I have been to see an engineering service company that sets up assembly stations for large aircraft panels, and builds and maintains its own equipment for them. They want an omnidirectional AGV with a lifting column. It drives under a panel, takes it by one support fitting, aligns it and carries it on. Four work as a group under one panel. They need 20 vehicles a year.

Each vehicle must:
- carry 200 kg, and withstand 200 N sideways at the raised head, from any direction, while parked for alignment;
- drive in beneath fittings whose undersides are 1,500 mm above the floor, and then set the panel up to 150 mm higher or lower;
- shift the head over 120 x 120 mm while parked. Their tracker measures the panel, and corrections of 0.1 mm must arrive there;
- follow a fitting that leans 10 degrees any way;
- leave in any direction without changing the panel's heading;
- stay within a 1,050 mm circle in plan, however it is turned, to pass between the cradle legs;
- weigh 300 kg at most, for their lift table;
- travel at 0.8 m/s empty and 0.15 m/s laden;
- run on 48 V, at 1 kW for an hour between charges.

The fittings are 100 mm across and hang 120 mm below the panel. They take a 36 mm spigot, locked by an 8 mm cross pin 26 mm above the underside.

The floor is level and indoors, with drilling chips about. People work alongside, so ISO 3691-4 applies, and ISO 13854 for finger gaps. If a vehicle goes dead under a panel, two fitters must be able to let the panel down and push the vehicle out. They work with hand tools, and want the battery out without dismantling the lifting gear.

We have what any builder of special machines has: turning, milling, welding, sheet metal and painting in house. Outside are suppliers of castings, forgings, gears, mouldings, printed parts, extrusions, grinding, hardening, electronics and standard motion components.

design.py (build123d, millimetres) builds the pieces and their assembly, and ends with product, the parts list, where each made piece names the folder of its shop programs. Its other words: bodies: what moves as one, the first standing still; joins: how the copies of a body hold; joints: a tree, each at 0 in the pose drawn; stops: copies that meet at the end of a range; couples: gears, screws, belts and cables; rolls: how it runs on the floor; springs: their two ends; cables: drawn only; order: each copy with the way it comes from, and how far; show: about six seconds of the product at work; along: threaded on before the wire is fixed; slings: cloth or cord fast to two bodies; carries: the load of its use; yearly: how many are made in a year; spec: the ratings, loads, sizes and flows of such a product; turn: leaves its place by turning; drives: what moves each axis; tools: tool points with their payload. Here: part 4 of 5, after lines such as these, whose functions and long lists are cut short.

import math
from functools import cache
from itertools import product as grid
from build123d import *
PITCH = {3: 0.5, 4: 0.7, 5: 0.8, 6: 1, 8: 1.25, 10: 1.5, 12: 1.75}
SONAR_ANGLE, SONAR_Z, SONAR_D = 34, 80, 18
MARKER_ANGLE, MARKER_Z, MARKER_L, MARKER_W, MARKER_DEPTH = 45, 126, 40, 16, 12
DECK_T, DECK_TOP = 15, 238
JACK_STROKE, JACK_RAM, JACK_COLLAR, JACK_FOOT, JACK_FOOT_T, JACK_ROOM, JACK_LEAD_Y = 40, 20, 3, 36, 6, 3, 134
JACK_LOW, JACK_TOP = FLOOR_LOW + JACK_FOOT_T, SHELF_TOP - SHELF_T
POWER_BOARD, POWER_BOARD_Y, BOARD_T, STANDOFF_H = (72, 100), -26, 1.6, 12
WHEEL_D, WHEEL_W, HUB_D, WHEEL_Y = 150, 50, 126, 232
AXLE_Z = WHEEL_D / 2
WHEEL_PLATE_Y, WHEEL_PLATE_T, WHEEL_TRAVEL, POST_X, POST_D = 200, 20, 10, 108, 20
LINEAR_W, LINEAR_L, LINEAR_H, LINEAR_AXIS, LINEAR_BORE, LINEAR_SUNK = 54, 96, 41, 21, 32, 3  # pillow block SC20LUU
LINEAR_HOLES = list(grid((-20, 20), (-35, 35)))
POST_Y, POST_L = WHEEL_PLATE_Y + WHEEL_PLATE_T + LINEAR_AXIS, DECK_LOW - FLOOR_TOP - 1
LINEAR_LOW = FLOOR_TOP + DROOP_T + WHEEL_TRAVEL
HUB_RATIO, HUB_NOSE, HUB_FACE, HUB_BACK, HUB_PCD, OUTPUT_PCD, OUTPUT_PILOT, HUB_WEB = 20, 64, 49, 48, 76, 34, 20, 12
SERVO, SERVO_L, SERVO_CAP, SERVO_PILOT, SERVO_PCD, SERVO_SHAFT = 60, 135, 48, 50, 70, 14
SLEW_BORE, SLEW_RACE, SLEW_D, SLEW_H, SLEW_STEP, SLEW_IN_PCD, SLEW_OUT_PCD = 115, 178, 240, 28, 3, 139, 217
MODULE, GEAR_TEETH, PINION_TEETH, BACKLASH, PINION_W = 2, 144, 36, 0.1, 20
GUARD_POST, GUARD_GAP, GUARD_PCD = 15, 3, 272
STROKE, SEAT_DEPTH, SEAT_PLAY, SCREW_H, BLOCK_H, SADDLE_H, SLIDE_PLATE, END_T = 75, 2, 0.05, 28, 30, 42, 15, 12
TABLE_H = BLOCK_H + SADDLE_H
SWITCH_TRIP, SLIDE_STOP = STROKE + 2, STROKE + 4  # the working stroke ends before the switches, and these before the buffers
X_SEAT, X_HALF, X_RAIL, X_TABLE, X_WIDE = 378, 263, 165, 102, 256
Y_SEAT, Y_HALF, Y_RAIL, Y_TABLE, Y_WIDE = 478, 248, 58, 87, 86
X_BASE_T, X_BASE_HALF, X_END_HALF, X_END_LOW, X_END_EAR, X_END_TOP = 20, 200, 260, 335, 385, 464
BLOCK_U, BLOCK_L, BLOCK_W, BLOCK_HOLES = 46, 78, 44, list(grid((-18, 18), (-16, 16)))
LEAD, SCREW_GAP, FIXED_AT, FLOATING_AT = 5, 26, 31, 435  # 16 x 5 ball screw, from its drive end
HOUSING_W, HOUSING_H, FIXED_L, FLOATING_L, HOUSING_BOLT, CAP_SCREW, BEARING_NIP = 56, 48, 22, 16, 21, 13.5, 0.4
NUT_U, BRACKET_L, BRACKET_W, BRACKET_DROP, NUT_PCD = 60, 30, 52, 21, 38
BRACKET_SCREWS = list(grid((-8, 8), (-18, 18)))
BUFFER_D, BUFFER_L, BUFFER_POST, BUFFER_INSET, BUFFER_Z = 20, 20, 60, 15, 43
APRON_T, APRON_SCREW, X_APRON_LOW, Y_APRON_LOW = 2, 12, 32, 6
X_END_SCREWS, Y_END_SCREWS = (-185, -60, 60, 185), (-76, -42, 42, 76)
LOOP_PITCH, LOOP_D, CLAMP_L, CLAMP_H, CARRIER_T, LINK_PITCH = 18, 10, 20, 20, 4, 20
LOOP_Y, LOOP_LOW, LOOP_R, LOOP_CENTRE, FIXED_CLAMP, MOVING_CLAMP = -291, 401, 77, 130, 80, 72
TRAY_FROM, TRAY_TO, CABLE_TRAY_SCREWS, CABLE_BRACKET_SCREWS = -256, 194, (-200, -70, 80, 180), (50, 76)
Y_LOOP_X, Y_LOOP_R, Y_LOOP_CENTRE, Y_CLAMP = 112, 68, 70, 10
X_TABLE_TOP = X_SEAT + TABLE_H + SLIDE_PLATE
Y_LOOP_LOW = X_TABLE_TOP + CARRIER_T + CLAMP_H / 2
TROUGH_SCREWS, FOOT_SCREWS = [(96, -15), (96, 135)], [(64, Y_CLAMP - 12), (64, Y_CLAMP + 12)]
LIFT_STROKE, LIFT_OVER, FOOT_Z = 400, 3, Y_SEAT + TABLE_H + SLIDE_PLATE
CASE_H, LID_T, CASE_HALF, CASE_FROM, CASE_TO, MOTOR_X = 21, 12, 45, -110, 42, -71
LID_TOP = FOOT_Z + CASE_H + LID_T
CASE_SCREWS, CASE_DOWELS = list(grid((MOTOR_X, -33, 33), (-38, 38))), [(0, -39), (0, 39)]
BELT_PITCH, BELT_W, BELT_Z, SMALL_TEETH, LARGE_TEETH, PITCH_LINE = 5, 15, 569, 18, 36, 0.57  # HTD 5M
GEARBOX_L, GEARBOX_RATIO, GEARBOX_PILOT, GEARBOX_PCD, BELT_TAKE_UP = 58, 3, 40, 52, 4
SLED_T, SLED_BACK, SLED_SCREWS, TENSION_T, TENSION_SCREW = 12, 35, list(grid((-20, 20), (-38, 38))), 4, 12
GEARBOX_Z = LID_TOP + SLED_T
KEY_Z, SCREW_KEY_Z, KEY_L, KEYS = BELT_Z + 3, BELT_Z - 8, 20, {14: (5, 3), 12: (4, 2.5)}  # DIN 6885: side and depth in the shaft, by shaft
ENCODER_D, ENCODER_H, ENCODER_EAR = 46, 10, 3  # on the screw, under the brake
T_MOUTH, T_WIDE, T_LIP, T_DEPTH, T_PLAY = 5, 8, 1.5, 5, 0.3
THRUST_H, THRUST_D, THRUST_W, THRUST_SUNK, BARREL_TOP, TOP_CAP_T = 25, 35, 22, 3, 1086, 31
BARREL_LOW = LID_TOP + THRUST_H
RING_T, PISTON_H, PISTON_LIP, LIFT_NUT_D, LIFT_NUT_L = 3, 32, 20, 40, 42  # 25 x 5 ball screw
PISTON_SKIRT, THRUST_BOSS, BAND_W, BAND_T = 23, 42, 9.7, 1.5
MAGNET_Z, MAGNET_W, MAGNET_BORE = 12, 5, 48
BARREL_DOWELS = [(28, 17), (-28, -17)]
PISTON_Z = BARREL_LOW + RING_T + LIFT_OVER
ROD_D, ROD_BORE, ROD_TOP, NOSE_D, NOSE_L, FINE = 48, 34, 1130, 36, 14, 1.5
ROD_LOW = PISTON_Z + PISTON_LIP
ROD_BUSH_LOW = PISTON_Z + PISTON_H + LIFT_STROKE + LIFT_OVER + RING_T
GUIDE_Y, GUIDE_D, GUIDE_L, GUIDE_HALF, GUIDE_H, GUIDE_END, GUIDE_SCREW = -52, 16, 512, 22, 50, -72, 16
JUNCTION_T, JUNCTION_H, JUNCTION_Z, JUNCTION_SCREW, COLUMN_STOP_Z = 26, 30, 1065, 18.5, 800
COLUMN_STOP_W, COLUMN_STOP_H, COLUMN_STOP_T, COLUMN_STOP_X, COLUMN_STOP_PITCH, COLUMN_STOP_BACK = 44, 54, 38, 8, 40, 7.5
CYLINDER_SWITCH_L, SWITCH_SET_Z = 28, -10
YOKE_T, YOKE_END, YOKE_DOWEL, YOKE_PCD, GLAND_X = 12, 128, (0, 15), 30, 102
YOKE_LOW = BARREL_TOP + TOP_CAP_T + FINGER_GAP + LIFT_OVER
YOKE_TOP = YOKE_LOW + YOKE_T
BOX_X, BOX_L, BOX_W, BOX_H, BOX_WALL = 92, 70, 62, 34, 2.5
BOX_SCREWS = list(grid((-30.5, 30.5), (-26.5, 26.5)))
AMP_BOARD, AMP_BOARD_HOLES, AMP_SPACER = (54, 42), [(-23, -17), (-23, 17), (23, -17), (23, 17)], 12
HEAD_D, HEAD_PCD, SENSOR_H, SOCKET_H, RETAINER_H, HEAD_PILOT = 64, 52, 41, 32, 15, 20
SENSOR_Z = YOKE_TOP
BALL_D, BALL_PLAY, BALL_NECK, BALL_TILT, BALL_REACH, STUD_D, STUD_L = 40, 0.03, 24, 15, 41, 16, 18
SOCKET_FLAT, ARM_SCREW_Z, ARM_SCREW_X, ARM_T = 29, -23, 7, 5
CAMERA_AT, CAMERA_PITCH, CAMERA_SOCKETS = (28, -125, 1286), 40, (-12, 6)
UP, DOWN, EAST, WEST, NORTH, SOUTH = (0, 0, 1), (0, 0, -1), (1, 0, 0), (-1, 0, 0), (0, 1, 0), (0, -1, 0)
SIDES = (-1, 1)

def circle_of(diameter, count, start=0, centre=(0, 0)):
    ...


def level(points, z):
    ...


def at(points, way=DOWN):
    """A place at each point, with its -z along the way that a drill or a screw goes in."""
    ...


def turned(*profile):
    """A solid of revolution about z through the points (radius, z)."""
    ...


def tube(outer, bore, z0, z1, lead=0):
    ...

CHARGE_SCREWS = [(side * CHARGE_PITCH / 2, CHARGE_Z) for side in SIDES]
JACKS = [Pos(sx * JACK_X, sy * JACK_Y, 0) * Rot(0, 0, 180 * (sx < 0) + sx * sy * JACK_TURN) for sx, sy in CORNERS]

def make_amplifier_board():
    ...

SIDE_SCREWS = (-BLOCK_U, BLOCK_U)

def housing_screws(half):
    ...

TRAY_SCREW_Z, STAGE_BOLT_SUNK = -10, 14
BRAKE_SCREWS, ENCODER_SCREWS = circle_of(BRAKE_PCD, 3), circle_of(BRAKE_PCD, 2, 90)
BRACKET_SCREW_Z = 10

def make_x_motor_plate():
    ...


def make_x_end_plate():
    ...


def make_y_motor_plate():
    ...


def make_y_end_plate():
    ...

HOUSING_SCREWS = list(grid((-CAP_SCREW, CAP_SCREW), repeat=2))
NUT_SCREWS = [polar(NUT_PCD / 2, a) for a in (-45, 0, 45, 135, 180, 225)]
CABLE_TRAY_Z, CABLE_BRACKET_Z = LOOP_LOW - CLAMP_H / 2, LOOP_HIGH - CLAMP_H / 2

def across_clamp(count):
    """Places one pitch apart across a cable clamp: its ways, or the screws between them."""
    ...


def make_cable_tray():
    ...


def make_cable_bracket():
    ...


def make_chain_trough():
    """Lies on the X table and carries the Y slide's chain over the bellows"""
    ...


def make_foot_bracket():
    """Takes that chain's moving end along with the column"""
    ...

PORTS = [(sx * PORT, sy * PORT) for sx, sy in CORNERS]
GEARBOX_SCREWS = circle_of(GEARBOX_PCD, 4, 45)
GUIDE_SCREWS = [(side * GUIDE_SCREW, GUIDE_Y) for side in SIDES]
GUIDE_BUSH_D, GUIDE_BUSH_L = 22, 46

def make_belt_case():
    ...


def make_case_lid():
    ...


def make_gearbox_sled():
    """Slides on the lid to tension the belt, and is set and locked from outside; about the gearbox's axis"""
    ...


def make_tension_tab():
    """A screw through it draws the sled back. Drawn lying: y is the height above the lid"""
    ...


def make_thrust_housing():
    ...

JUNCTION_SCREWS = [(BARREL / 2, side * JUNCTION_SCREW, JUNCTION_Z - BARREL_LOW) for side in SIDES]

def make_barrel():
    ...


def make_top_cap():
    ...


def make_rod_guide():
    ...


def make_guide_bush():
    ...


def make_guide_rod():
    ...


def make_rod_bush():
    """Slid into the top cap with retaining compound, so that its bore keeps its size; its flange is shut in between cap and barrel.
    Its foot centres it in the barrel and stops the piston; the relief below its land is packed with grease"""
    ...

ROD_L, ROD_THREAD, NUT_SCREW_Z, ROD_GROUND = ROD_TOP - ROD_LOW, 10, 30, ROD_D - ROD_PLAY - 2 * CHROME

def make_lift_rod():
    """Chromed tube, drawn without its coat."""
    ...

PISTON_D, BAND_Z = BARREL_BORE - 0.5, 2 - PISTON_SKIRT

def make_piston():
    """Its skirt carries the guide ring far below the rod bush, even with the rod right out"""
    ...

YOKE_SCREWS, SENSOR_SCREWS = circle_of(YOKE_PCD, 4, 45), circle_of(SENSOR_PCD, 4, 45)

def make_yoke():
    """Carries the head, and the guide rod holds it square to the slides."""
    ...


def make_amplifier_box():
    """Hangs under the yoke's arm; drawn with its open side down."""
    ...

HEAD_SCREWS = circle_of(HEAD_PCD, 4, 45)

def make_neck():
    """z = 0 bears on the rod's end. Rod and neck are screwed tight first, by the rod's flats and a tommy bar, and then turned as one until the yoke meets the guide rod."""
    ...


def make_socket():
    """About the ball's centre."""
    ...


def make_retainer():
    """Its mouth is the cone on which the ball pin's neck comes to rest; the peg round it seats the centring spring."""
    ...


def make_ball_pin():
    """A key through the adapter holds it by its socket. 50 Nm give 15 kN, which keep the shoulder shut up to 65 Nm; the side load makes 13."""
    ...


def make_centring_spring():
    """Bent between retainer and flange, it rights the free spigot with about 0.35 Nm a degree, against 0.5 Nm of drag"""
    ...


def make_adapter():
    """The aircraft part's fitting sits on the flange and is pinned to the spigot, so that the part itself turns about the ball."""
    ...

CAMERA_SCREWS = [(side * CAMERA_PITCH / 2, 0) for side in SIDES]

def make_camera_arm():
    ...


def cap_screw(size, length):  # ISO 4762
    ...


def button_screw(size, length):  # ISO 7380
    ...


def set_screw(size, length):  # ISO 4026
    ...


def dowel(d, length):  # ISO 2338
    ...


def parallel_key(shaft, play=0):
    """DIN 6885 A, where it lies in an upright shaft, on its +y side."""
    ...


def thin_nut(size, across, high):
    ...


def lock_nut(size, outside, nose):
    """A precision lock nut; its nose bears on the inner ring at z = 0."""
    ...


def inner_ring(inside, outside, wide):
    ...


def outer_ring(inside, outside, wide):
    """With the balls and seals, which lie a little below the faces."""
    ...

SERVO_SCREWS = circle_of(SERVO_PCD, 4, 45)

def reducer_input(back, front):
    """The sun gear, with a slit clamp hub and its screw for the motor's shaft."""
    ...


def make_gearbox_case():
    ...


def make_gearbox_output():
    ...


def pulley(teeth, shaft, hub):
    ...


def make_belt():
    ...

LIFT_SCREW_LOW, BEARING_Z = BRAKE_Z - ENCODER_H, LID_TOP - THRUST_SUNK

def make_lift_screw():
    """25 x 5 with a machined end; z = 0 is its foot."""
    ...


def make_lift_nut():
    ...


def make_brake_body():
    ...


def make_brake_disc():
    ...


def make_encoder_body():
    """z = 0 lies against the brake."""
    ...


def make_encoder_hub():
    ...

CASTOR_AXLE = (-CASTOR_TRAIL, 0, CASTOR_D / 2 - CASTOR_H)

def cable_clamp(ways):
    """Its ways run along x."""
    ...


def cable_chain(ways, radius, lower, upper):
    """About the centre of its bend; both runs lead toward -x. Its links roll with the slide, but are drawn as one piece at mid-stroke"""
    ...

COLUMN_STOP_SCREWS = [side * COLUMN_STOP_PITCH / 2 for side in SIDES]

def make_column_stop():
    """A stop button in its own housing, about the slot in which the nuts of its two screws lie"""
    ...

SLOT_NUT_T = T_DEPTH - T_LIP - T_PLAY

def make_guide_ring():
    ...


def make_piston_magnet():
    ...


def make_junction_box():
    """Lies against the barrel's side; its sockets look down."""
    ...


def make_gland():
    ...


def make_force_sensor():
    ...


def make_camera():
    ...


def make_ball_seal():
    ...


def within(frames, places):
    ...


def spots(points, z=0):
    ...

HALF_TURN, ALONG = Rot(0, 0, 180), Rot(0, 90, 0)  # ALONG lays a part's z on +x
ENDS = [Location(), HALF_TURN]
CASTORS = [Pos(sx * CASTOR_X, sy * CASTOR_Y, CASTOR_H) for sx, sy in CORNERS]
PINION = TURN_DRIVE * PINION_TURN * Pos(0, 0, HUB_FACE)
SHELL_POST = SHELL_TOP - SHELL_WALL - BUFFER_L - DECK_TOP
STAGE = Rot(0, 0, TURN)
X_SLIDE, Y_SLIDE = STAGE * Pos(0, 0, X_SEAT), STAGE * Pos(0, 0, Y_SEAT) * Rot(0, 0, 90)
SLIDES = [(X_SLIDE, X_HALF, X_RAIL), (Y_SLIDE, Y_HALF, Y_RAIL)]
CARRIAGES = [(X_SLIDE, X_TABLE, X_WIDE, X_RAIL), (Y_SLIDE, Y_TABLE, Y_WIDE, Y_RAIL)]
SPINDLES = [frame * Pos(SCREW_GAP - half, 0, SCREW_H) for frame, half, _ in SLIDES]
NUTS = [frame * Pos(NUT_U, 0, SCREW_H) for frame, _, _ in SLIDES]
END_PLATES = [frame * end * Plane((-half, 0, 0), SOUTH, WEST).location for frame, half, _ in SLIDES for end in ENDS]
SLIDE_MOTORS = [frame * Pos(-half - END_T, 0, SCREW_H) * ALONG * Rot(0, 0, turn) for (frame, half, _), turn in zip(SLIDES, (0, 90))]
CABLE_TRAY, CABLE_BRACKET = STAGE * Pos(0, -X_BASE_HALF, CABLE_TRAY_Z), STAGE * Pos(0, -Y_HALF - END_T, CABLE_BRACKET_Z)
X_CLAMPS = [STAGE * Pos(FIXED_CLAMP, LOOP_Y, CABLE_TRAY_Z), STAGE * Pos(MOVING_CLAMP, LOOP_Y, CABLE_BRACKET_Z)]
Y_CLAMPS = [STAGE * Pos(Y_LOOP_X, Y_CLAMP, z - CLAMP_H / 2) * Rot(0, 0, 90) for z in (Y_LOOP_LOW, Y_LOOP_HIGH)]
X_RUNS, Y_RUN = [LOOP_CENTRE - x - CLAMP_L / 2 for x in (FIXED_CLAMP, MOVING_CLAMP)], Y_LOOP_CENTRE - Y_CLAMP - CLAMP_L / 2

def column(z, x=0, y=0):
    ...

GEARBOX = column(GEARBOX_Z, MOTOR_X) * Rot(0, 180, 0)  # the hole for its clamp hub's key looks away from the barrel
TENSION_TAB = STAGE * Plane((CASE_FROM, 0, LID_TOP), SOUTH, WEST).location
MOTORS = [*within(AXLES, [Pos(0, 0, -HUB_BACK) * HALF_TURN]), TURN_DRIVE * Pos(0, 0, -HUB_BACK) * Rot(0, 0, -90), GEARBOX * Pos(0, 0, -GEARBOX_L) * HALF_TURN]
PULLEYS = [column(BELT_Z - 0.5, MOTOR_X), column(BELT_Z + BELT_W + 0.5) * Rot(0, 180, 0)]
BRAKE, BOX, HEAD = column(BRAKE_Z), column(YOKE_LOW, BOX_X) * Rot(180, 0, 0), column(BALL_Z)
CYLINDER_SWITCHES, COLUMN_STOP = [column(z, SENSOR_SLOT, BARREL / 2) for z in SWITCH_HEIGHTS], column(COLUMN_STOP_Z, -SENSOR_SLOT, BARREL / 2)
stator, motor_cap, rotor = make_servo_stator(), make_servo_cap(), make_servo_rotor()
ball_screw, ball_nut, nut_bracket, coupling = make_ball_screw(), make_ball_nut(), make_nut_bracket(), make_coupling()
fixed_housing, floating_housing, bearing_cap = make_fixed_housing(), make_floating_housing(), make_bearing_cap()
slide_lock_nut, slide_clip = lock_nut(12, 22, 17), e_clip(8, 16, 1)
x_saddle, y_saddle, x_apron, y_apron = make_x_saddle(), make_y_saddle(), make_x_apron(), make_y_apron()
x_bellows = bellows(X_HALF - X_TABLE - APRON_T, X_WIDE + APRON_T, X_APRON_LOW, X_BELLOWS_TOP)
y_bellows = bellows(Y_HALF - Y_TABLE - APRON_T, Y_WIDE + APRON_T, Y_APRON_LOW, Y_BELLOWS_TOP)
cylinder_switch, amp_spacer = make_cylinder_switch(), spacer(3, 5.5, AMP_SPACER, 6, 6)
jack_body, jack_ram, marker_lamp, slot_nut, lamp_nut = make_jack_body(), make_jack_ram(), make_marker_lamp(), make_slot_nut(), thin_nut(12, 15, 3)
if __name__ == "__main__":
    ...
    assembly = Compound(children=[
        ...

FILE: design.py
        *[place * Pos(BRACKET_L / 2, 0, 0) * ALONG * ball_nut for place in NUTS],  # Ball nut
        *[place * nut_bracket for place in NUTS],  # Nut bracket
        *[place * cap_screw(5, 20) for place in within(NUTS, at([(BRACKET_L / 2 + 10, v, z) for v, z in NUT_SCREWS], WEST))],  # Nut screw
        *[place * cap_screw(5, 20) for place in within(NUTS, spots(BRACKET_SCREWS, TABLE_H - SCREW_H + SLIDE_PLATE - 7))],  # Bracket screw
        *[place * Pos(FIXED_AT + BEARING_NIP, 0, 0) * fixed_housing for place in SPINDLES],  # Fixed housing
        *[place * Pos(FIXED_AT, 0, 0) * ALONG * inner_ring(12, 28, 16) for place in SPINDLES],  # Fixed bearing inner
        *[place * Pos(FIXED_AT, 0, 0) * ALONG * outer_ring(12, 28, 16) for place in SPINDLES],  # Fixed bearing outer
        *[place * Pos(FIXED_AT - 5, 0, 0) * ALONG * bearing_cap for place in SPINDLES],  # Bearing cap
        *[place * cap_screw(4, 12) for place in within(SPINDLES, at([(FIXED_AT - 5, v, z) for v, z in HOUSING_SCREWS], EAST))],  # Bearing cap screw
        *[place * Pos(FIXED_AT, 0, 0) * ALONG * slide_lock_nut for place in SPINDLES],  # Slide lock nut
        *[place * Pos(FLOATING_AT, 0, 0) * ALONG * inner_ring(10, 26, 8) for place in SPINDLES],  # Floating bearing inner
        *[place * Pos(FLOATING_AT, 0, 0) * ALONG * outer_ring(10, 26, 8) for place in SPINDLES],  # Floating bearing outer
        *[place * Pos(FLOATING_AT + 8.02, 0, 0) * ALONG * slide_clip for place in SPINDLES],  # Screw clip
        *[place * Pos(FLOATING_AT + 4 - FLOATING_L / 2, 0, 0) * floating_housing for place in SPINDLES],  # Floating housing
        *[frame * place * cap_screw(6, 60) for frame, half, _ in SLIDES for place in spots(housing_screws(half), HOUSING_H)],  # Housing screw
        *[place * Pos(2 - SCREW_GAP, 0, 0) * ALONG * coupling for place in SPINDLES],  # Coupling
        END_PLATES[0] * make_x_motor_plate(),  # X motor plate-1
        END_PLATES[1] * make_x_end_plate(),  # X end plate-1
        END_PLATES[2] * make_y_motor_plate(),  # Y motor plate-1
        END_PLATES[3] * make_y_end_plate(),  # Y end plate-1
        *[place * cap_screw(5, 16) for place in within(END_PLATES[:2], spots([(x, SEAT_DEPTH - X_BASE_T / 2) for x in X_END_SCREWS], 6))],  # End plate screw
        *[place * cap_screw(5, 16) for place in within(END_PLATES[2:], spots([(x, SEAT_DEPTH - SLIDE_PLATE / 2) for x in Y_END_SCREWS], 6))],  # End plate screw
        *[place * stator for place in SLIDE_MOTORS],  # Slide servo stator
        *[place * motor_cap for place in SLIDE_MOTORS],  # Slide servo brake and encoder
        *[place * rotor for place in SLIDE_MOTORS],  # Slide servo rotor
        *[X_SLIDE * end * x_apron for end in ENDS],  # X apron
        *[Y_SLIDE * end * y_apron for end in ENDS],  # Y apron
        *[frame * end * place * button_screw(4, 8) for frame, u, _, v in CARRIAGES for end in ENDS for place in at([(u + APRON_T, s * v, BLOCK_H + APRON_SCREW) for s in SIDES], WEST)],  # Apron end screw
        *[frame * end * place * button_screw(4, 8) for frame, _, v, _ in CARRIAGES for end in ENDS for place in at([(u, v + APRON_T, TABLE_H + SLIDE_PLATE / 2) for u in SIDE_SCREWS], SOUTH)],  # Apron side screw
        *[X_SLIDE * end * Pos(X_TABLE + APRON_T, 0, 0) * x_bellows for end in ENDS],  # X bellows
        *[Y_SLIDE * end * Pos(Y_TABLE + APRON_T, 0, 0) * y_bellows for end in ENDS],  # Y bellows
        CABLE_TRAY * make_cable_tray(),  # Cable tray-1
        CABLE_BRACKET * make_cable_bracket(),  # Cable bracket-1
        *[CABLE_TRAY * place * button_screw(5, 12) for place in at([(x, -CARRIER_T, X_SEAT + TRAY_SCREW_Z - CABLE_TRAY_Z) for x in CABLE_TRAY_SCREWS], NORTH)],  # Carrier screw
        *[CABLE_BRACKET * place * button_screw(5, 12) for place in at([(x, -CARRIER_T, Y_SEAT + BRACKET_SCREW_Z - CABLE_BRACKET_Z) for x in CABLE_BRACKET_SCREWS], NORTH)],  # Carrier screw
        *[place * cable_clamp(3) for place in X_CLAMPS],  # X chain end
        column(LOOP_LOW + LOOP_R, LOOP_CENTRE, LOOP_Y) * cable_chain(3, LOOP_R, *X_RUNS),  # X chain-1
        column(X_TABLE_TOP) * make_chain_trough(),  # Chain trough-1
        *[STAGE * place * button_screw(4, 12) for place in spots(TROUGH_SCREWS, X_TABLE_TOP + CARRIER_T)],  # Trough screw
        column(FOOT_Z) * make_foot_bracket(),  # Foot bracket-1
        *[STAGE * place * cap_screw(4, 12) for place in spots(FOOT_SCREWS, FOOT_Z + CARRIER_T)],  # Foot bracket screw
        *[place * cable_clamp(2) for place in Y_CLAMPS],  # Y chain end
        column(Y_LOOP_LOW + Y_LOOP_R, Y_LOOP_X, Y_LOOP_CENTRE) * Rot(0, 0, 90) * cable_chain(2, Y_LOOP_R, Y_RUN, Y_RUN),  # Y chain-1
        *[place * cap_screw(4, 25) for place in within(X_CLAMPS, spots(across_clamp(2), CLAMP_H)) + within(Y_CLAMPS, spots(across_clamp(1), CLAMP_H))],  # Clamp screw

        BRAKE * make_brake_body(),  # Screw brake body-1
        BRAKE * make_brake_disc(),  # Screw brake disc-1
        *[BRAKE * place * cap_screw(4, 30) for place in at(level(BRAKE_SCREWS, 0), UP)],  # Brake screw
        BRAKE * make_encoder_body(),  # Screw encoder body-1
        BRAKE * make_encoder_hub(),  # Screw encoder hub-1
        *[BRAKE * place * cap_screw(3, 8) for place in at(level(ENCODER_SCREWS, -ENCODER_EAR), UP)],  # Encoder screw
        column(FOOT_Z) * make_belt_case(),  # Belt case-1
        column(LID_TOP - LID_T) * make_case_lid(),  # Case lid-1
        *[STAGE * place * dowel(5, 45) for place in spots(CASE_DOWELS, LID_TOP - 46)],  # Case dowel
        *[STAGE * place * cap_screw(6, 45) for place in spots(CASE_SCREWS, LID_TOP)],  # Case screw
        column(LID_TOP, MOTOR_X) * make_gearbox_sled(),  # Gearbox sled-1
        *[column(GEARBOX_Z, MOTOR_X) * place * cap_screw(5, 20) for place in spots(SLED_SCREWS)],  # Sled screw
        TENSION_TAB * make_tension_tab(),  # Tension tab-1
        *[TENSION_TAB * Pos(side * TENSION_SCREW, -LID_T / 2, TENSION_T) * cap_screw(4, 12) for side in SIDES],  # Tension tab screw
        TENSION_TAB * Pos(0, SLED_T / 2, TENSION_T) * cap_screw(5, 16),  # Jack screw-1
        GEARBOX * make_gearbox_case(),  # Lift gearbox case-1
        GEARBOX * reducer_input(-GEARBOX_L, -20.5),  # Lift gearbox sun-1
        GEARBOX * make_gearbox_output(),  # Lift gearbox output-1
        *[GEARBOX * place * cap_screw(5, 16) for place in spots(GEARBOX_SCREWS, SLED_T - 6)],  # Gearbox screw
        PULLEYS[0] * pulley(SMALL_TEETH, SERVO_SHAFT, 26),  # Motor pulley-1
        PULLEYS[1] * pulley(LARGE_TEETH, 12, 30),  # Screw pulley-1
        column(KEY_Z, MOTOR_X) * parallel_key(SERVO_SHAFT),  # Motor key-1
        column(SCREW_KEY_Z) * parallel_key(12),  # Screw key-1
        *[place * at([(0, shaft / 2 - sunk + side + 4, BELT_W + 6)], SOUTH)[0] * set_screw(4, 4) for place, (shaft, (side, sunk)) in zip(PULLEYS, KEYS.items())],  # Pulley screw
        column(BELT_Z) * make_belt(),  # Belt-1
        column(LIFT_SCREW_LOW) * make_lift_screw(),  # Lift screw-1
        column(ROD_LOW) * make_lift_nut(),  # Lift nut-1
        column(BEARING_Z) * inner_ring(15, THRUST_D, THRUST_W),  # Thrust bearing inner-1
        column(BEARING_Z) * outer_ring(15, THRUST_D, THRUST_W),  # Thrust bearing outer-1
        column(BEARING_Z) * lock_nut(15, 26, 21),  # Lift lock nut-1
        column(LID_TOP) * make_thrust_housing(),  # Thrust housing-1
        column(BARREL_LOW) * make_barrel(),  # Barrel-1
        *[STAGE * place * cap_screw(6, 45) for place in at(level(PORTS, LID_TOP - LID_T + 6.5), UP)],  # Barrel foot screw
        *[STAGE * place * dowel(4, 20) for place in spots(BARREL_DOWELS, BARREL_LOW - 12)],  # Barrel dowel
        column(BARREL_LOW) * tube(THRUST_BOSS, 30, 0, RING_T),  # Foot buffer-1
        column(ROD_BUSH_LOW) * tube(54.4, 48.6, -RING_T, 0),  # Head buffer-1
        column(PISTON_Z + BAND_Z + 0.1) * make_guide_ring(),  # Guide ring-1
        column(PISTON_Z) * make_piston(),  # Piston-1
        column(PISTON_Z + MAGNET_Z + 0.1) * make_piston_magnet(),  # Piston magnet-1
        column(ROD_LOW) * make_lift_rod(),  # Lift rod-1
        column(ROD_LOW + NUT_SCREW_Z, LIFT_NUT_D / 2 + 3.5) * ALONG * set_screw(5, 5),  # Nut set screw-1
        column(ROD_BUSH_LOW) * make_rod_bush(),  # Rod bush-1
        column(BARREL_TOP) * make_top_cap(),  # Top cap-1
        column(BARREL_TOP + TOP_CAP_T) * turned((23.7, 1), (25, 1), (26, 0), (28, 0), (28, -5), (24.2, -5), (24.2, -1)),  # Wiper-1
        *[STAGE * place * cap_screw(6, 40) for place in spots(PORTS, BARREL_TOP + TOP_CAP_T - 6.5)],  # Top cap screw
        *[place * cylinder_switch for place in CYLINDER_SWITCHES],  # Cylinder switch
        *[place * set_screw(3, 6) for place in within(CYLINDER_SWITCHES, at([(0, 6 - T_DEPTH, SWITCH_SET_Z)], SOUTH))],  # Switch set screw
        *[COLUMN_STOP * Pos(0, 0, z) * slot_nut for z in COLUMN_STOP_SCREWS],  # Slot nut
        COLUMN_STOP * make_column_stop(),  # Column stop-1
        *[COLUMN_STOP * place * cap_screw(4, 12) for place in at([(0, COLUMN_STOP_BACK, z) for z in COLUMN_STOP_SCREWS], SOUTH)],  # Column stop screw
        column(BARREL_TOP - GUIDE_H, 0, GUIDE_Y) * make_rod_guide(),  # Rod guide-1
        column(BARREL_TOP - GUIDE_BUSH_L - 0.2, 0, GUIDE_Y) * make_guide_bush(),  # Guide bush-1
        *[STAGE * place * cap_screw(5, 35) for place in spots(GUIDE_SCREWS, BARREL_TOP + TOP_CAP_T - 8)],  # Guide screw
        column(JUNCTION_Z) * make_junction_box(),  # Junction box-1
        *[column(BARREL_LOW, JUNCTION_T - 2) * place * cap_screw(4, 30) for place in at(JUNCTION_SCREWS, WEST)],  # Junction screw
        column(YOKE_LOW - GUIDE_L, 0, GUIDE_Y) * make_guide_rod(),  # Guide rod-1
        column(YOKE_LOW) * make_yoke(),  # Yoke-1
        column(YOKE_LOW - 7, *YOKE_DOWEL) * dowel(4, 16),  # Yoke dowel-1
        *[STAGE * place * cap_screw(5, 16) for place in spots(YOKE_SCREWS, YOKE_TOP - 5.5)],  # Yoke screw
        column(YOKE_TOP - 5, 0, GUIDE_Y) * cap_screw(8, 20),  # Guide rod screw-1
        BOX * Pos(GLAND_X - BOX_X, 0, BOX_H) * make_gland(),  # Gland-1
        BOX * Pos(GLAND_X - BOX_X, 0, BOX_H - BOX_WALL - 5) * thin_nut(20, 24, 5),  # Gland nut-1
        *[BOX * place * amp_spacer for place in spots(AMP_BOARD_HOLES)],  # Board spacer
        column(YOKE_LOW - AMP_SPACER - BOARD_T, BOX_X) * make_amplifier_board(),  # Amplifier board-1
        *[BOX * place * cap_screw(3, 6) for place in spots(AMP_BOARD_HOLES, AMP_SPACER + BOARD_T)],  # Board screw
        BOX * make_amplifier_box(),  # Amplifier box-1
        *[BOX * place * cap_screw(3, 40) for place in spots(BOX_SCREWS, BOX_H)],  # Box screw

        column(ROD_TOP) * make_neck(),  # Neck-1
        column(SENSOR_Z) * make_force_sensor(),  # Force sensor-1
        *[STAGE * place * cap_screw(4, 16) for place in at(level(SENSOR_SCREWS, YOKE_LOW + 4.5), UP)],  # Sensor screw
        HEAD * make_socket(),  # Socket-1
        HEAD * Pos(0, 0, -2.2) * make_ball_seal(),  # Ball seal-1
        HEAD * make_ball_pin(),  # Ball pin-1
        HEAD * make_retainer(),  # Retainer-1
        *[HEAD * place * cap_screw(5, 50) for place in spots(HEAD_SCREWS, RETAINER_H - 5)],  # Retainer screw
        HEAD * Pos(0, 0, RETAINER_H) * make_centring_spring(),  # Centring spring-1
        HEAD * Pos(0, 0, BALL_REACH) * make_adapter(),  # Adapter-1
        HEAD * make_camera_arm(),  # Camera arm-1
        *[HEAD * place * cap_screw(4, 12) for place in at([(side * ARM_SCREW_X, -SOCKET_FLAT - ARM_T, ARM_SCREW_Z) for side in SIDES], NORTH)],  # Arm screw
        STAGE * Pos(CAMERA_AT) * make_camera(),  # Camera-1
        *[STAGE * Pos(CAMERA_AT) * place * cap_screw(4, 12) for place in at(level(CAMERA_SCREWS, -ARM_T), UP)],  # Arm screw
    ])


# ---------------------------------------------------------------- the product
def copies(piece, count=1, group=0):
    """The names of one group of copies: copies("Rail", 2, 1) are Rail-3 and Rail-4."""
    return [f"{piece}-{group * count + k + 1}" for k in range(count)]


def one(*pieces, k=0):
    return [f"{piece}-{k + 1}" for piece in pieces]


def point(place, x=0, y=0, z=0):
    return [round(v, 3) for v in (place * Pos(x, y, z)).position]


def heading(place, way):
    return [round(v, 6) for v in (place * Pos(way)).position - place.position]


def made(name, material, finish, **more):
    return {name: {"folder": name.lower().replace(" ", "_"), "material": material, "finish": finish, **more}}


def bought(names, what, finish=None, grams=None, **more):
    facts = {"bought": what, **({"finish": finish} if finish else {}), **({"grams": grams} if grams else {}), **more}
    return {name: dict(facts) for name in names.split(", ")}


def threads(points, size, depth, way=DOWN, male=False, pitch=None):
    return [{"male": male, "d": size, "pitch": pitch or PITCH[size], "from": list(p), "to": list(Vector(p) + Vector(way) * depth)} for p in points]


ALU, STEEL, STRONG_STEEL, SHEET, BRONZE = "aluminium 6061-T6", "mild steel S235", "structural steel S355", "steel DC01", "phosphor bronze"
ORANGE, GREY, BLACK, DARK_STEEL, BRIGHT = "#e8561a paint", "#3c3d3b paint", "#161616 paint", "#4a4036 paint", "aluminium"
SERVO_400, SERVO_200 = (f"servo motor 48 V {watts} W 3000 rpm, 60 flange, with 24 V spring brake and absolute encoder" for watts in (400, 200))
HUB_REDUCER, LIFT_GEARBOX = "planetary hub reducer 20:1, size 64, clamp hub in, flange out", "planetary gearbox 3:1, size 60, clamp hub in"
SLIDE_SCREW, LIFT_SCREW = "ball screw 16 x 5 C5 with flanged nut, ends machined", "ball screw 25 x 5 C5 with cylindrical nut, end machined"
CASTOR, SLEWING, SCREW_BRAKE = "heavy-duty swivel castor 75 mm, 350 kg", "crossed roller slewing bearing 115 x 240, sealed", "flat spring-applied brake 24 V 18 W 5 Nm, 84 across, tapped for an encoder"
JACK = "linear actuator with levelling foot, 2.5 kN, stroke 40, self-locking Tr20x4, with geared DC motor 48 V 40 W, encoder and two-channel position switches"
SCREW_ENCODER = "hollow-shaft safety encoder 24 V, sine and cosine, bore 12"
SLIP_RING = "servo slip ring, three motor circuits 48 V 30 A with brake, encoder and switch pairs, two stop channels, screw brake, safety bus, 24 V and Ethernet"
X_CHAIN, Y_CHAIN = (f"cable chain {size}, with end brackets that clamp the cables" for size in ("54 x 20, bend radius 77", "36 x 20, bend radius 68"))
ORIGIN = [(0, 0, 0)]

PIECES = {name: facts for entry in [
    *[made(name, STEEL, BLACK) for name in ("Floor", "Stringer", "Bulkhead", "Castor shelf", "Scanner shelf", "Nose rib", "Deck", "Turntable", "Battery tray", "Battery runner", "Shell tab", "Tension tab")],
    *[made(name, STEEL, "blackened steel") for name in ("Wheel plate", "Bearing cap")], made("Castor shim", SHEET, "zinc steel"),
    *[made(name, STEEL, DARK_STEEL) for name in ("X motor plate", "X end plate", "Y motor plate", "Y end plate")],
    *[made(name, SHEET, GREY) for name in ("Front skirt", "Rear skirt", "Skirt tab", "Service panel")],
    *[made(name, SHEET, BLACK) for name in ("Battery strap", "X apron", "Y apron")],
    *[made(name, STRONG_STEEL, BLACK) for name in ("Cable tray", "Cable bracket", "Chain trough", "Foot bracket")], made("Camera arm", STRONG_STEEL, "zinc steel"),
    *[made(name, ALU, "black anodised aluminium") for name in (
        "Bearer", "X base", "X table", "Y base", "Y table", "X saddle", "Y saddle", "Nut bracket", "Fixed housing", "Floating housing",
        "Belt case", "Case lid", "Gearbox sled", "Thrust housing", "Top cap", "Rod guide")],
    *[made(name, ALU, BRIGHT) for name in ("Spring seat", "Spring cap", "Wheel hub", "Yoke")],
    made("Electronics panel", "aluminium 5052-H32", BRIGHT),
    *[made(name, BRONZE, "bronze") for name in ("Rod bush", "Guide bush", "Retainer")],
    *[made(name, "steel C45", "blackened steel") for name in ("Ring gear", "Pinion")],
    *[made(name, "ABS", ORANGE) for name in ("Right shell", "Left shell")], made("Gear guard", "PA12", "black plastic"),
    made("Door", "PA12", ORANGE), made("Corner panel", "PA12", GREY), made("Amplifier box", "PA12", BLACK),
    made("Lamp lens", "resin", "#8a8c88 plastic"), made("Spring", "spring steel", "blackened steel"), made("Centring spring", "spring steel", "zinc steel"),
    made("Power board", "FR4", "green plastic"), made("Amplifier board", "FR4", "green plastic"),
    made("Barrel", "aluminium 6063-T6", BRIGHT), *[made(name, "hardened shaft steel", "chrome") for name in ("Guide rod", "Wheel post")], made("Socket", "alloy steel 42CrMo4", "steel"),
    made("Lift rod", "steel C45", "chrome", threads=threads(ORIGIN, ROD_D, ROD_THREAD, UP, True, FINE) + threads([(0, 0, ROD_L)], NOSE_D, 16, pitch=FINE)),
    made("Piston", ALU, BRIGHT, threads=threads([(0, 0, PISTON_H)], ROD_D, PISTON_H - PISTON_LIP - 3, pitch=FINE)),
    made("Neck", "stainless steel 303", "stainless steel", threads=threads([(0, 0, -NOSE_L - 3)], NOSE_D, NOSE_L, UP, True, FINE)),
    made("Ball pin", "alloy steel 42CrMo4", "steel", threads=threads([(0, 0, BALL_REACH + STUD_L)], STUD_D, STUD_L - 3, DOWN, True, FINE)),
    made("Adapter", "stainless steel 303", "stainless steel", threads=threads(ORIGIN, STUD_D, 21, UP, pitch=FINE)),

    bought("Servo stator", SERVO_400, BLACK, 950), bought("Servo brake and encoder", SERVO_400, BRIGHT, 450), bought("Servo rotor", SERVO_400, "steel", 350),
    bought("Slide servo stator", SERVO_200, BLACK, 750), bought("Slide servo brake and encoder", SERVO_200, BRIGHT, 450), bought("Slide servo rotor", SERVO_200, "steel", 280),
    bought("Reducer case", HUB_REDUCER, "steel", 1200, threads=threads(level(SERVO_SCREWS, -HUB_BACK), 5, 12, UP)), bought("Reducer sun", HUB_REDUCER, "steel", 150),
    bought("Reducer output", HUB_REDUCER, "steel", 550, threads=threads(level(circle_of(OUTPUT_PCD, 6), HUB_FACE), 6, 15)),
    bought("Lift gearbox case", LIFT_GEARBOX, BLACK, 700, threads=threads(level(SERVO_SCREWS, -GEARBOX_L), 5, 12, UP) + threads(level(GEARBOX_SCREWS, 0), 5, 12)),
    bought("Lift gearbox sun", LIFT_GEARBOX, "steel", 80), bought("Lift gearbox output", LIFT_GEARBOX, "steel", 130),
    bought("Tyre", "polyurethane tyre 150 x 50, for bonding", "#b5482a rubber", 420, material="rubber"),
    bought("Castor plate", CASTOR, "zinc steel", 300), bought("Castor fork", CASTOR, "zinc steel", 420), bought("Castor wheel", CASTOR, "dark grey plastic", 330),
    bought("Linear bearing", "linear ball bearing in a long pillow block, SC20LUU", BRIGHT, 500, threads=threads([(x, -LINEAR_AXIS, LINEAR_L / 2 + z) for x, z in LINEAR_HOLES], 6, 12, NORTH)),
    bought("Stop sleeve", "polyurethane buffer sleeve 28 x 35, to push on a shaft of 20", "black rubber", 13, material="rubber"),
    bought("Droop buffer", "polyurethane buffer ring 28 x 6, to push on a shaft of 20", "black rubber", 2, material="rubber"),
    bought("Slewing inner ring", SLEWING, "steel", 3000), bought("Slewing outer ring", SLEWING, "steel", 3900, threads=threads(level(circle_of(SLEW_OUT_PCD, 12, 15), SLEW_STEP + SLEW_H), 8, SLEW_H)),
    bought("Rail", "profile rail, size 20, 460 long", "steel", 1020), bought("Guide block", "guide block, size 20, preloaded, with wipers", "steel", 300, threads=threads(level(BLOCK_HOLES, BLOCK_H), 5, 7)),
    bought("Ball screw", SLIDE_SCREW, "steel", 600, threads=threads([(0, 0, 16)], 12, FIXED_AT - 16, UP, True, 1)), bought("Ball nut", SLIDE_SCREW, "steel", 190),
    bought("Lift screw", LIFT_SCREW, "steel", 1750, threads=threads([(0, 0, BEARING_Z - LIFT_SCREW_LOW)], 15, 10.5, DOWN, True, 1)), bought("Lift nut", LIFT_SCREW, "steel", 230),
    bought("Slide lock nut", "bearing lock nut M12x1", "blackened steel", 20, threads=threads(ORIGIN, 12, 10, pitch=1)),
    bought("Lift lock nut", "bearing lock nut M15x1", "blackened steel", 25, threads=threads(ORIGIN, 15, 10, pitch=1)),
    *[bought(f"{name} {ring}", what, "steel", weight) for name, what, grams in (
        ("Fixed bearing", "angular contact ball bearing pair 7001 DB, 12 x 28 x 16", (11, 33)), ("Floating bearing", "ball bearing 6000-2RS, 10 x 26 x 8", (5, 14)),
        ("Thrust bearing", "angular contact ball bearing pair 7202 DB, 15 x 35 x 22", (25, 67))) for ring, weight in zip(("inner", "outer"), grams)],
    bought("Coupling", "bellows coupling 14 / 10 with clamp hubs", "stainless steel", 75),
    bought("Motor pulley", "toothed pulley HTD 5M, 18 teeth", "steel", 80, threads=threads([(0, 13, BELT_W + 6)], 4, 6, SOUTH)),
    bought("Screw pulley", "toothed pulley HTD 5M, 36 teeth", "steel", 330, threads=threads([(0, 15, BELT_W + 6)], 4, 9, SOUTH)),
    bought("Belt", "toothed belt HTD 280-5M-15", "black rubber", 16, material="rubber"),
    bought("Screw brake body", SCREW_BRAKE, "steel", 760, threads=threads(level(ENCODER_SCREWS, 0), 3, 6, UP)), bought("Screw brake disc", SCREW_BRAKE, "steel", 70),
    bought("Screw encoder body", SCREW_ENCODER, "black plastic", 25), bought("Screw encoder hub", SCREW_ENCODER, "steel", 10),
    bought("Parking jack", JACK, BLACK, 950), bought("Parking foot", JACK, "zinc steel", 200),
    bought("Jack controller", "four-channel motor controller 18 to 60 V, 4 x 2 A, with current sensing and safe torque off", BLACK, 80),
    bought("Sounder", "piezo sounder 24 V 0.5 W, 90 dB at 1 m", "black plastic", 20),
    bought("Marker lamp", "LED marker lamp 24 V 1 W, amber, with M12 stud", "white plastic", 8, threads=threads(ORIGIN, 12, MARKER_DEPTH, male=True, pitch=1)),
    bought("Rescue switch", "key switch 22 mm 24 V 6 A, springs back to the middle from both sides, three changeover contacts each way", "black plastic", 60, threads=threads(ORIGIN, 22, 14, male=True, pitch=FINE)),
    bought("Rescue battery", "LiFePO4 battery pack 24 V 1.5 Ah, fused, with charge display and M12 lead", "#24427a plastic", 450),
    bought("Rescue socket", "keyed power inlet M12 24 V 12 A", "stainless steel", 12, threads=threads(ORIGIN, 12, 16, male=True, pitch=1)),
    bought("Buffer, Shell pad", "rubber buffer 20 x 20 with M6 stud", "black rubber", 14, threads=threads(ORIGIN, 6, 10, male=True)),
    bought("Head buffer", "polyurethane buffer ring 54.4 x 48.6 x 3", "black rubber", 2, material="rubber"),
    bought("Foot buffer", "polyurethane buffer ring 42 x 30 x 3", "black rubber", 2, material="rubber"),
    bought("Guide ring", "split piston guide ring 55 x 52 x 9.7", "white plastic", 4, material="acetal (POM)", flexible=True),
    bought("Piston magnet", "split ring magnet 54 x 48 x 5, rubber-bonded, poles on its faces", "black rubber", 9, material="rubber NBR"),
    bought("Motor key", "parallel key DIN 6885 A 5x5x20", "steel"), bought("Screw key", "parallel key DIN 6885 A 4x4x20", "steel"),
    bought("Grommet", "push-in grommet for a hole of 7.5 and a cable of 4", "black rubber", material="rubber"),
    bought("Drive bush", "soft rubber bush 14 x 6 x 12", "black rubber", 2, material="rubber"),
    bought("Battery pad", "self-adhesive foam pad 40 x 20 x 3", "black rubber", material="foam"),
    bought("Wiper", "rod wiper 48 x 56 x 5", "black rubber", 6, material="rubber NBR"), bought("Ball seal", "O-ring 39 x 2.5 NBR", "black rubber", 1, material="rubber NBR"),
    bought("X bellows", "pleated way cover 516 wide", "black fabric", 380, material="fabric"), bought("Y bellows", "pleated way cover 176 wide", "black fabric", 170, material="fabric"),
    bought("X chain", X_CHAIN, "black plastic", 230, material="PA6"), bought("X chain end", X_CHAIN, "black plastic", 18, material="PA6"),
    bought("Y chain", Y_CHAIN, "black plastic", 160, material="PA6"), bought("Y chain end", Y_CHAIN, "black plastic", 12, material="PA6"),
    bought("Slip ring stator", SLIP_RING, BRIGHT, 900), bought("Slip ring rotor", SLIP_RING, "black plastic", 600),
    bought("Bumper", "safety edge, hollow rubber, 23 x 20, normally closed", "#262626 rubber", 320, material="rubber EPDM"),
    bought("Battery", "LiFePO4 battery pack 48 V 30 Ah with protection, thermistors, isolator, charge display and switched charge port", "#24427a plastic", 14500),
    bought("Charge contacts", "charging contact block 60 V 30 A", "black plastic", 350, threads=threads(level(CHARGE_SCREWS, 0), 4, 10)),
    bought("Servo drive", "servo drive 48 V 10 A, 30 A peak, with safe brake output, dynamic brake, safe stop 1, safely limited speed, position and torque, and safe torque off", BLACK, 420),
    bought("Motion computer", "fanless motion computer 24 V 20 W with gyroscope and 24 V outputs", BRIGHT, 550), bought("Safety controller", "safety controller 24 V 5 W, two channels, with safety bus and brake output 2 A", "#e0c020 plastic", 300),
    bought("Radio", "wireless client 24 V 5 W", "grey plastic", 300), bought("Fuse block", "fuse block 48 V with 40 A and 10 A fuses and minus bar", "black plastic", 280),
    bought("Converter", "DC converter 48 V to 24 V 240 W", BRIGHT, 520), bought("Contactor", "DC contactor 100 A with mirror contact, coil 24 V 4 W", "black plastic", 190),
    bought("Pre-charge unit", "pre-charge unit 48 V: resistor 22 ohm 50 W, force-guided relay 24 V and voltage monitor", BRIGHT, 350),
    bought("Laser scanner", "safety laser scanner 24 V 4 W", "black plastic", 260),
    bought("Signal lamp", "lit reset button 12 mm 24 V", "red plastic", 5, threads=threads(ORIGIN, 12, 16, male=True, pitch=1)),
    bought("Lamp nut", "panel nut M12x1", "black plastic", threads=threads(ORIGIN, 12, 3, UP, pitch=1)), bought("Lamp strip", "LED strip 24 V 1 W", "white plastic", 4),
    bought("Sonar", "ultrasonic safety sensor M18 24 V", "black plastic", 25, threads=threads(ORIGIN, SONAR_D, 26, male=True, pitch=1)),
    bought("Sonar nut", "panel nut M18x1", "black plastic", 3, threads=threads(ORIGIN, SONAR_D, 4, UP, pitch=1)),
    bought("Stop button", "emergency stop button 22 mm, two break contacts", "red plastic", 55, threads=threads(ORIGIN, 22, 14, male=True, pitch=FINE)),
    bought("Column stop", "emergency stop button in a housing, two break contacts", "red plastic", 110),
    bought("Slot nut", "slot nut M4 for a T-slot 5 x 8", "zinc steel", 3, threads=threads([(0, -T_LIP, 0)], 4, SLOT_NUT_T, SOUTH)),
    bought("Button nut", "panel nut M22x1.5", "black plastic", 4, threads=threads(ORIGIN, 22, 6, UP, pitch=FINE)),
    bought("Limit switch", "flat inductive limit switch 24 V, 3 mm on all metals", "black plastic", 15),
    bought("Cylinder switch", "magnetic cylinder switch 24 V for a T-slot, two channels", "black plastic", 8, threads=threads([(0, T_LIP, SWITCH_SET_Z)], 3, T_LIP + T_DEPTH - T_PLAY, SOUTH)),
    bought("Junction box", "safe input box 24 V for the safety bus: three analogue inputs, two two-channel switches, encoder; camera and stop circuit passed through, and the brake by way of a speed relay on the encoder, both fed by the brake's pair", "black plastic", 70),
    bought("Gland", "conduit gland M20x1.5", "black plastic", 14, threads=threads(ORIGIN, 20, 9, male=True, pitch=FINE)),
    bought("Gland nut", "gland lock nut M20x1.5", "black plastic", 2, threads=threads(ORIGIN, 20, 5, UP, pitch=FINE)),
    bought("Force sensor", "three-axis force sensor 5 kN, 64 across", "stainless steel", 620, threads=threads(level(SENSOR_SCREWS, 0), 4, 10, UP) + threads(level(HEAD_SCREWS, SENSOR_H), 5, 11)),
    bought("Camera", "3D vision sensor 24 V 4 W", "#e8701a paint", 190, threads=threads(level(CAMERA_SCREWS, 0), 4, 8, UP)),
    *[bought(name, f"hexagon spacer M6 x {high}, 13 across flats, male-female", "zinc steel", threads=threads(ORIGIN, 6, 10, male=True) + threads([(0, 0, high)], 6, deep))
      for name, high, deep in (("Shell post", SHELL_POST, 14), ("Guard post", GUARD_POST, 11), ("Buffer post", BUFFER_POST, 14))],
    bought("Cover sleeve", "flanged compression limiter M6, 9 x 3, flange 16", "zinc steel"),
    bought("Shell sleeve", "flanged compression limiter M6, 9 x 3, flange 16", ORANGE), bought("Shell screw", "ISO7380 M6x12", ORANGE),
    # Socket screws are of class 10.9. They, the posts and the threads of piston and neck are fitted with medium threadlocker; the adapter is greased and comes off for service.
    bought("Board spacer", "hexagon spacer M3 x 12, male-female", "brass", 2, threads=threads(ORIGIN, 3, 6, male=True) + threads([(0, 0, AMP_SPACER)], 3, 6)),
    *[bought(names, what) for what, names in {
        "STANDOFF M3x18": "Standoff", "CLINCH M4": "Clinch nut", "MAGNET 10x2": "Door magnet, Pack magnet", "DIN6799 8": "Screw clip",
        "ISO2338 10x80": "Stage dowel", "ISO2338 8x28": "Y base dowel", "ISO2338 6x28": "Drive pin", "ISO2338 5x45": "Case dowel", "ISO2338 4x20": "Barrel dowel", "ISO2338 4x16": "Yoke dowel",
        "ISO4026 M3x6": "Switch set screw", "ISO4026 M4x4": "Pulley screw", "ISO4026 M5x5": "Nut set screw", "ISO10642 M8x20": "Post screw",
        "ISO7380 M4x8": "Apron end screw, Apron side screw, Service screw", "ISO7380 M4x10": "Contact screw", "ISO7380 M4x12": "Trough screw", "ISO7380 M5x12": "Carrier screw", "ISO7380 M6x12": "Cover screw",
        "ISO4762 M3x6": "Board screw", "ISO4762 M3x8": "Switch screw, Encoder screw", "ISO4762 M3x40": "Box screw",
        "ISO4762 M4x6": "Strap screw", "ISO4762 M4x8": "Contactor screw", "ISO4762 M4x10": "Module screw", "ISO4762 M4x12": "Bearing cap screw, Arm screw, Foot bracket screw, Tension tab screw, Column stop screw",
        "ISO4762 M4x16": "Sensor screw", "ISO4762 M4x25": "Clamp screw", "ISO4762 M4x30": "Brake screw, Junction screw",
        "ISO4762 M5x10": "Skirt screw", "ISO4762 M5x12": "Panel screw, Shell tab screw", "ISO4762 M5x16": "Motor screw, End plate screw, Gearbox screw, Jack screw, Yoke screw",
        "ISO4762 M5x20": "Rail screw, Nut screw, Bracket screw, Sled screw, Slip ring screw", "ISO4762 M5x35": "Guide screw", "ISO4762 M5x50": "Retainer screw", "ISO4762 M5x55": "Block screw",
        "ISO4762 M6x12": "Tray screw", "ISO4762 M6x16": "Spring cap screw", "ISO4762 M6x20": "Reducer screw, Y base screw", "ISO4762 M6x25": "Hub screw", "ISO4762 M6x30": "Linear bearing screw",
        "ISO4762 M6x40": "Top cap screw", "ISO4762 M6x45": "Barrel foot screw, Case screw", "ISO4762 M6x60": "Housing screw", "ISO4762 M6x80": "Parking jack screw",
        "ISO4762 M8x16": "Castor screw", "ISO4762 M8x20": "Guide rod screw", "ISO4762 M8x30": "Slewing screw", "ISO4762 M8x50": "Turntable screw", "ISO4762 M10x70": "Stage bolt"}.items()],
] for name, facts in entry.items()}

HANDS, AXES, FEET = ("right", "left"), ("x", "y"), [f"foot {k}" for k in range(1, 5)]


def servo_case(k):
    return one("Servo stator", "Servo brake and encoder", k=k) + copies("Motor screw", 4, k)


def slide_bed(k):
    """What stands still in a slide."""
    return [*one(*(f"{AXES[k].upper()} {name}" for name in ("base", "motor plate", "end plate"))), *copies(f"{AXES[k].upper()} bellows", 2),
            *one("Fixed housing", "Floating housing", "Fixed bearing outer", "Floating bearing outer", "Bearing cap", "Slide servo stator", "Slide servo brake and encoder", "Grommet", k=k),
            *[c for piece, n in (("Rail", 2), ("Rail screw", 16), ("Buffer post", 2), ("Buffer", 2), ("Limit switch", 2), ("Switch screw", 4), ("Bearing cap screw", 4), ("Housing screw", 4), ("End plate screw", 8)) for c in copies(piece, n, k)],
            *copies("Motor screw", 4, 4 + k)]


def slide_carriage(k):
    axis = AXES[k].upper()
    return [*one(f"{axis} table"), *copies(f"{axis} saddle", 2), *copies(f"{axis} apron", 2), *one("Ball nut", "Nut bracket", k=k),
            *[c for piece, n in (("Guide block", 4), ("Block screw", 16), ("Nut screw", 6), ("Bracket screw", 4), ("Apron end screw", 4), ("Apron side screw", 4)) for c in copies(piece, n, k)]]


BODIES = {"chassis": one("Floor")}
for k, hand in enumerate(HANDS):
    BODIES[f"{hand} drive"] = [*one("Wheel plate", "Reducer case", k=k), *servo_case(k),
                               *[c for piece, n in (("Linear bearing", 2), ("Linear bearing screw", 8), ("Spring seat", 2), ("Reducer screw", 4)) for c in copies(piece, n, k)]]
    BODIES[f"{hand} wheel"] = one("Wheel hub", "Tyre", "Reducer output", k=k) + copies("Hub screw", 6, k)
    BODIES[f"{hand} rotor"] = one("Servo rotor", "Reducer sun", k=k)
for k in range(4):
    BODIES[f"castor {k + 1} fork"], BODIES[f"castor {k + 1} wheel"] = one("Castor fork", k=k), one("Castor wheel", k=k)
    BODIES[FEET[k]] = one("Parking foot", k=k)
BODIES |= {
    "pinion": ["Pinion-1", "Reducer output-3", *copies("Hub screw", 6, 2)],
    "turn rotor": one("Servo rotor", "Reducer sun", k=2),
    "turntable": [*one("Turntable", "Ring gear", "Slewing outer ring", "Slip ring rotor", "Cable tray", "X chain end", "X chain"), *slide_bed(0),
                  *[c for piece, n in (("Turntable screw", 12), ("Bearer", 2), ("Stage dowel", 2), ("Stage bolt", 8), ("Drive pin", 2), ("Drive bush", 2), ("Carrier screw", 4), ("Clamp screw", 2))
                    for c in copies(piece, n)]],
    "x carriage": [*slide_carriage(0), *slide_bed(1), *copies("Y base dowel", 2), *copies("Y base screw", 8), *one("Cable bracket", "Chain trough", "Y chain end", "Y chain"), "X chain end-2",
                   *copies("Carrier screw", 2, 2), *copies("Trough screw", 2), *copies("Clamp screw", 5)[2:]],
    "y carriage": [*slide_carriage(1), *servo_case(3), *one("Foot bracket", "Foot buffer", "Head buffer", "Gearbox sled", "Tension tab", "Jack screw", "Column stop", "Screw encoder body"), "Grommet-3", "Grommet-5", "Y chain end-2", "Clamp screw-6",
                   *one("Screw brake body", "Belt case", "Case lid", "Lift gearbox case", "Belt", "Thrust bearing outer", "Thrust housing", "Barrel", "Rod bush", "Top cap", "Wiper", "Rod guide", "Guide bush", "Junction box"),
                   *[c for piece, n in (("Brake screw", 3), ("Case dowel", 2), ("Case screw", 6), ("Gearbox screw", 4), ("Barrel foot screw", 4), ("Barrel dowel", 2), ("Top cap screw", 4),
                                        ("Encoder screw", 2), ("Switch set screw", 2), ("Slot nut", 2), ("Column stop screw", 2),
                                        ("Cylinder switch", 2), ("Guide screw", 2), ("Junction screw", 2), ("Sled screw", 4), ("Tension tab screw", 2), ("Foot bracket screw", 2)) for c in copies(piece, n)]],
    **{f"{axis} screw": one("Ball screw", "Fixed bearing inner", "Floating bearing inner", "Slide lock nut", "Screw clip", "Coupling", "Slide servo rotor", k=k) for k, axis in enumerate(AXES)},
    "lift screw": [*one("Lift screw", "Thrust bearing inner", "Lift lock nut", "Screw pulley", "Screw key", "Screw brake disc", "Screw encoder hub"), "Pulley screw-2"],
    "lift pulley": one("Motor pulley", "Lift gearbox output", "Motor key", "Pulley screw"),
    "lift rotor": ["Servo rotor-4", "Lift gearbox sun-1"],
    "rod": [*one("Lift rod", "Lift nut", "Nut set screw", "Piston", "Piston magnet", "Guide ring", "Guide rod", "Guide rod screw", "Yoke", "Yoke dowel", "Gland", "Gland nut", "Amplifier board", "Amplifier box",
                 "Neck", "Force sensor", "Socket", "Ball seal", "Retainer", "Centring spring", "Camera arm", "Camera"), "Grommet-4",
            *copies("Board screw", 4, 1), *[c for piece in ("Board spacer", "Box screw", "Yoke screw", "Sensor screw", "Retainer screw", "Arm screw") for c in copies(piece, 4)]],
    "ball": one("Ball pin", "Adapter"),
}


def hinge(name, on, place, axis=UP, moves=None, **more):
    return {"name": name, "type": "hinge", "on": on, "moves": moves or name, "at": point(place), "axis": heading(place, axis), **more}


def slide(name, on, moves, place, axis, low, high):
    return {"name": name, "type": "slide", "on": on, "moves": moves, "at": point(place), "axis": heading(place, axis), "range": [low, high]}


# The slides' ranges run from buffer to buffer; the controller works within 75 each way, and from 0 to 400 on the lift. The slip ring lets the table turn all round.
JOINTS = [
    *[joint for hand, side in zip(HANDS, SIDES) for joint in (
        slide(f"{hand} suspension", "chassis", f"{hand} drive", Pos(0, side * POST_Y, LINEAR_LOW + LINEAR_L / 2), UP, -WHEEL_TRAVEL, WHEEL_TRAVEL),
        hinge(f"{hand} wheel", f"{hand} drive", Pos(0, side * (WHEEL_Y + WHEEL_W / 2), AXLE_Z), NORTH),
        hinge(f"{hand} rotor", f"{hand} drive", Pos(0, side * (WHEEL_PLATE_Y - HUB_BACK), AXLE_Z), NORTH))],
    *[joint for k, place in enumerate(CASTORS, 1) for joint in (
        hinge(f"castor {k} fork", "chassis", place * Pos(0, 0, -11)), hinge(f"castor {k} wheel", f"castor {k} fork", place * Pos(CASTOR_AXLE), NORTH))],
    *[slide(foot, "chassis", foot, place * Pos(0, 0, JACK_LOW), DOWN, 0, JACK_STROKE) for foot, place in zip(FEET, JACKS)],
    hinge("turn", "chassis", Pos(0, 0, DECK_TOP + 16), moves="turntable"),
    hinge("pinion", "chassis", PINION), hinge("turn rotor", "chassis", MOTORS[2]),
    slide("x", "turntable", "x carriage", X_SLIDE * Pos(0, 0, SCREW_H), EAST, -SLIDE_STOP, SLIDE_STOP), hinge("x screw", "turntable", SPINDLES[0] * Pos(FIXED_AT + 8, 0, 0), EAST),
    slide("y", "x carriage", "y carriage", Y_SLIDE * Pos(0, 0, SCREW_H), EAST, -SLIDE_STOP, SLIDE_STOP), hinge("y screw", "x carriage", SPINDLES[1] * Pos(FIXED_AT + 8, 0, 0), EAST),
    slide("lift", "y carriage", "rod", column(BARREL_TOP), UP, -LIFT_OVER, LIFT_STROKE + LIFT_OVER), hinge("lift screw", "y carriage", column(BEARING_Z + THRUST_W / 2)),
    hinge("lift pulley", "y carriage", column(GEARBOX_Z, MOTOR_X)), hinge("lift rotor", "y carriage", column(GEARBOX_Z + GEARBOX_L, MOTOR_X)),
    {"name": "seat", "type": "ball", "on": "rod", "moves": "ball", "at": point(HEAD), "axis": list(UP),
     "range": {"tilt": [-BALL_TILT, BALL_TILT], "lean": [-BALL_TILT, BALL_TILT], "turn": [-180, 180]}},
]

COUPLES = [
    *[{"follows": f"{hand} rotor", "drive": f"{hand} wheel", "ratio": HUB_RATIO, "between": one("Reducer sun", "Reducer output", k=k), "unit": True} for k, hand in enumerate(HANDS)],
    {"follows": "pinion", "drive": "turn", "ratio": -GEAR_TEETH / PINION_TEETH, "between": one("Pinion", "Ring gear")},
    {"follows": "turn rotor", "drive": "pinion", "ratio": HUB_RATIO, "between": one("Reducer sun", "Reducer output", k=2), "unit": True},
    *[{"follows": f"{axis} screw", "drive": axis, "ratio": -360 / LEAD, "between": one("Ball screw", "Ball nut", k=k), "unit": True} for k, axis in enumerate(AXES)],
    {"follows": "lift screw", "drive": "lift", "ratio": -360 / LEAD, "between": one("Lift screw", "Lift nut"), "unit": True},
    # The belt is drawn without teeth, which give exactly 2:1
    {"follows": "lift pulley", "drive": "lift screw", "between": one("Motor pulley", "Screw pulley"), "belt": "Belt-1"},
    {"follows": "lift rotor", "drive": "lift pulley", "ratio": GEARBOX_RATIO, "between": one("Lift gearbox sun", "Lift gearbox output"), "unit": True},
]

# Wheels: 1.27 Nm x 20 x 0.9 = 23 Nm, and 1 m/s is 764 deg/s. Turntable: 1.27 x 80 x 0.88 = 90 Nm.
# Slides: 0.64 Nm on a lead of 5 gives 720 N. Lift: the drive is limited to 2.5 Nm at the screw, 2800 N, which the belt and the bearings bear.
# Jacks: 40 W at an efficiency of 0.2 give 2500 N at 3 mm/s; laden, offset and under the side load one carries 2100 N.
# Side load: the safety controller lets lift and slides run only on the feet,
#   and the wheels only with the feet in. It draws them in under an empty head only with the rod down and the slides centred,
#   and limits the side load: 200 N on the feet; on the wheels 140 N (187 Nm with the rod down) empty, rising to 200 N with 200 kg.
#   It does so twice over. The force sensor stops every axis, the wheels too, and by radio the group. And unless it is down and empty,
#   the drives' safely limited torque lets neither the wheels (5.2 to 7.5 Nm each) nor the slides or the table push harder.
# Speed: safely limited to 0.2 m/s, and 0.1 m/s in reverse. 1 m/s needs "down" from both the lower cylinder switch and the lift's absolute encoder,
#   and "empty" from both the force sensor and the lift's torque as it came down; a dead signal counts as laden and raised.
# Every stop is ramped: at 1.5 m/s2 empty, and 0.5 m/s2 laden (210 Nm of pitch against 500). From 0.1 m/s it takes 10 mm, less than the safety edge stands proud.
# Belt: the safety controller compares the screw's encoder with the motor's. At 0.2 mm of difference it drops the screw brake by its own output;
#   with 30 ms for that, the load stops within 5 mm. It tries each of the two brakes alone at every start.
# Bending: during corrections the controller offsets the slides against the side load that the force sensor reads, by 0.002 mm per newton at full lift and less below.
DRIVES = [
    *[{"joint": f"{hand} wheel", "by": one("Servo stator", "Servo rotor", k=k), "rated": 23, "peak": 60, "speed": 764, "brake": True} for k, hand in enumerate(HANDS)],
    {"joint": "turn", "by": one("Servo stator", "Servo rotor", k=2), "rated": 90, "peak": 200, "speed": 45, "brake": True},
    *[{"joint": axis, "by": one("Slide servo stator", "Slide servo rotor", k=k), "rated": 700, "peak": 2000, "speed": 30, "brake": True} for k, axis in enumerate(AXES)],
    {"joint": "lift", "by": one("Servo stator", "Servo rotor", k=3), "rated": 2800, "peak": 4500, "speed": 30, "brake": True},
    *[{"joint": foot, "by": one("Parking jack", "Parking foot", k=k), "rated": 2500, "peak": 3500, "speed": 3} for k, foot in enumerate(FEET)],
]

STOPS = [
    *[{"joint": f"{hand} suspension", "at": side * WHEEL_TRAVEL, "between": one(*pair, k=2 * k)}
      for k, hand in enumerate(HANDS) for side, pair in zip(SIDES, (("Linear bearing", "Droop buffer"), ("Spring seat", "Stop sleeve")))],
    *[{"joint": axis, "at": side * SLIDE_STOP, "between": [f"{axis.upper()} apron-{2 - n}", copies("Buffer", 2, k)[n]]} for k, axis in enumerate(AXES) for n, side in enumerate(SIDES)],
    {"joint": "lift", "at": -LIFT_OVER, "between": one("Piston", "Foot buffer")}, {"joint": "lift", "at": LIFT_STROKE + LIFT_OVER, "between": one("Piston", "Head buffer")},
    *[{"joint": foot, "at": end, "between": one("Parking foot", "Parking jack", k=k)} for k, foot in enumerate(FEET) for end in (0, JACK_STROKE)],
]


def joined(how, firsts, seconds):
    """Each of the firsts to one of the seconds, shared out evenly."""
    return [[a, seconds[k * len(seconds) // len(firsts)], how] for k, a in enumerate(firsts)]


FRAME = copies("Stringer", 2) + copies("Bulkhead", 4)
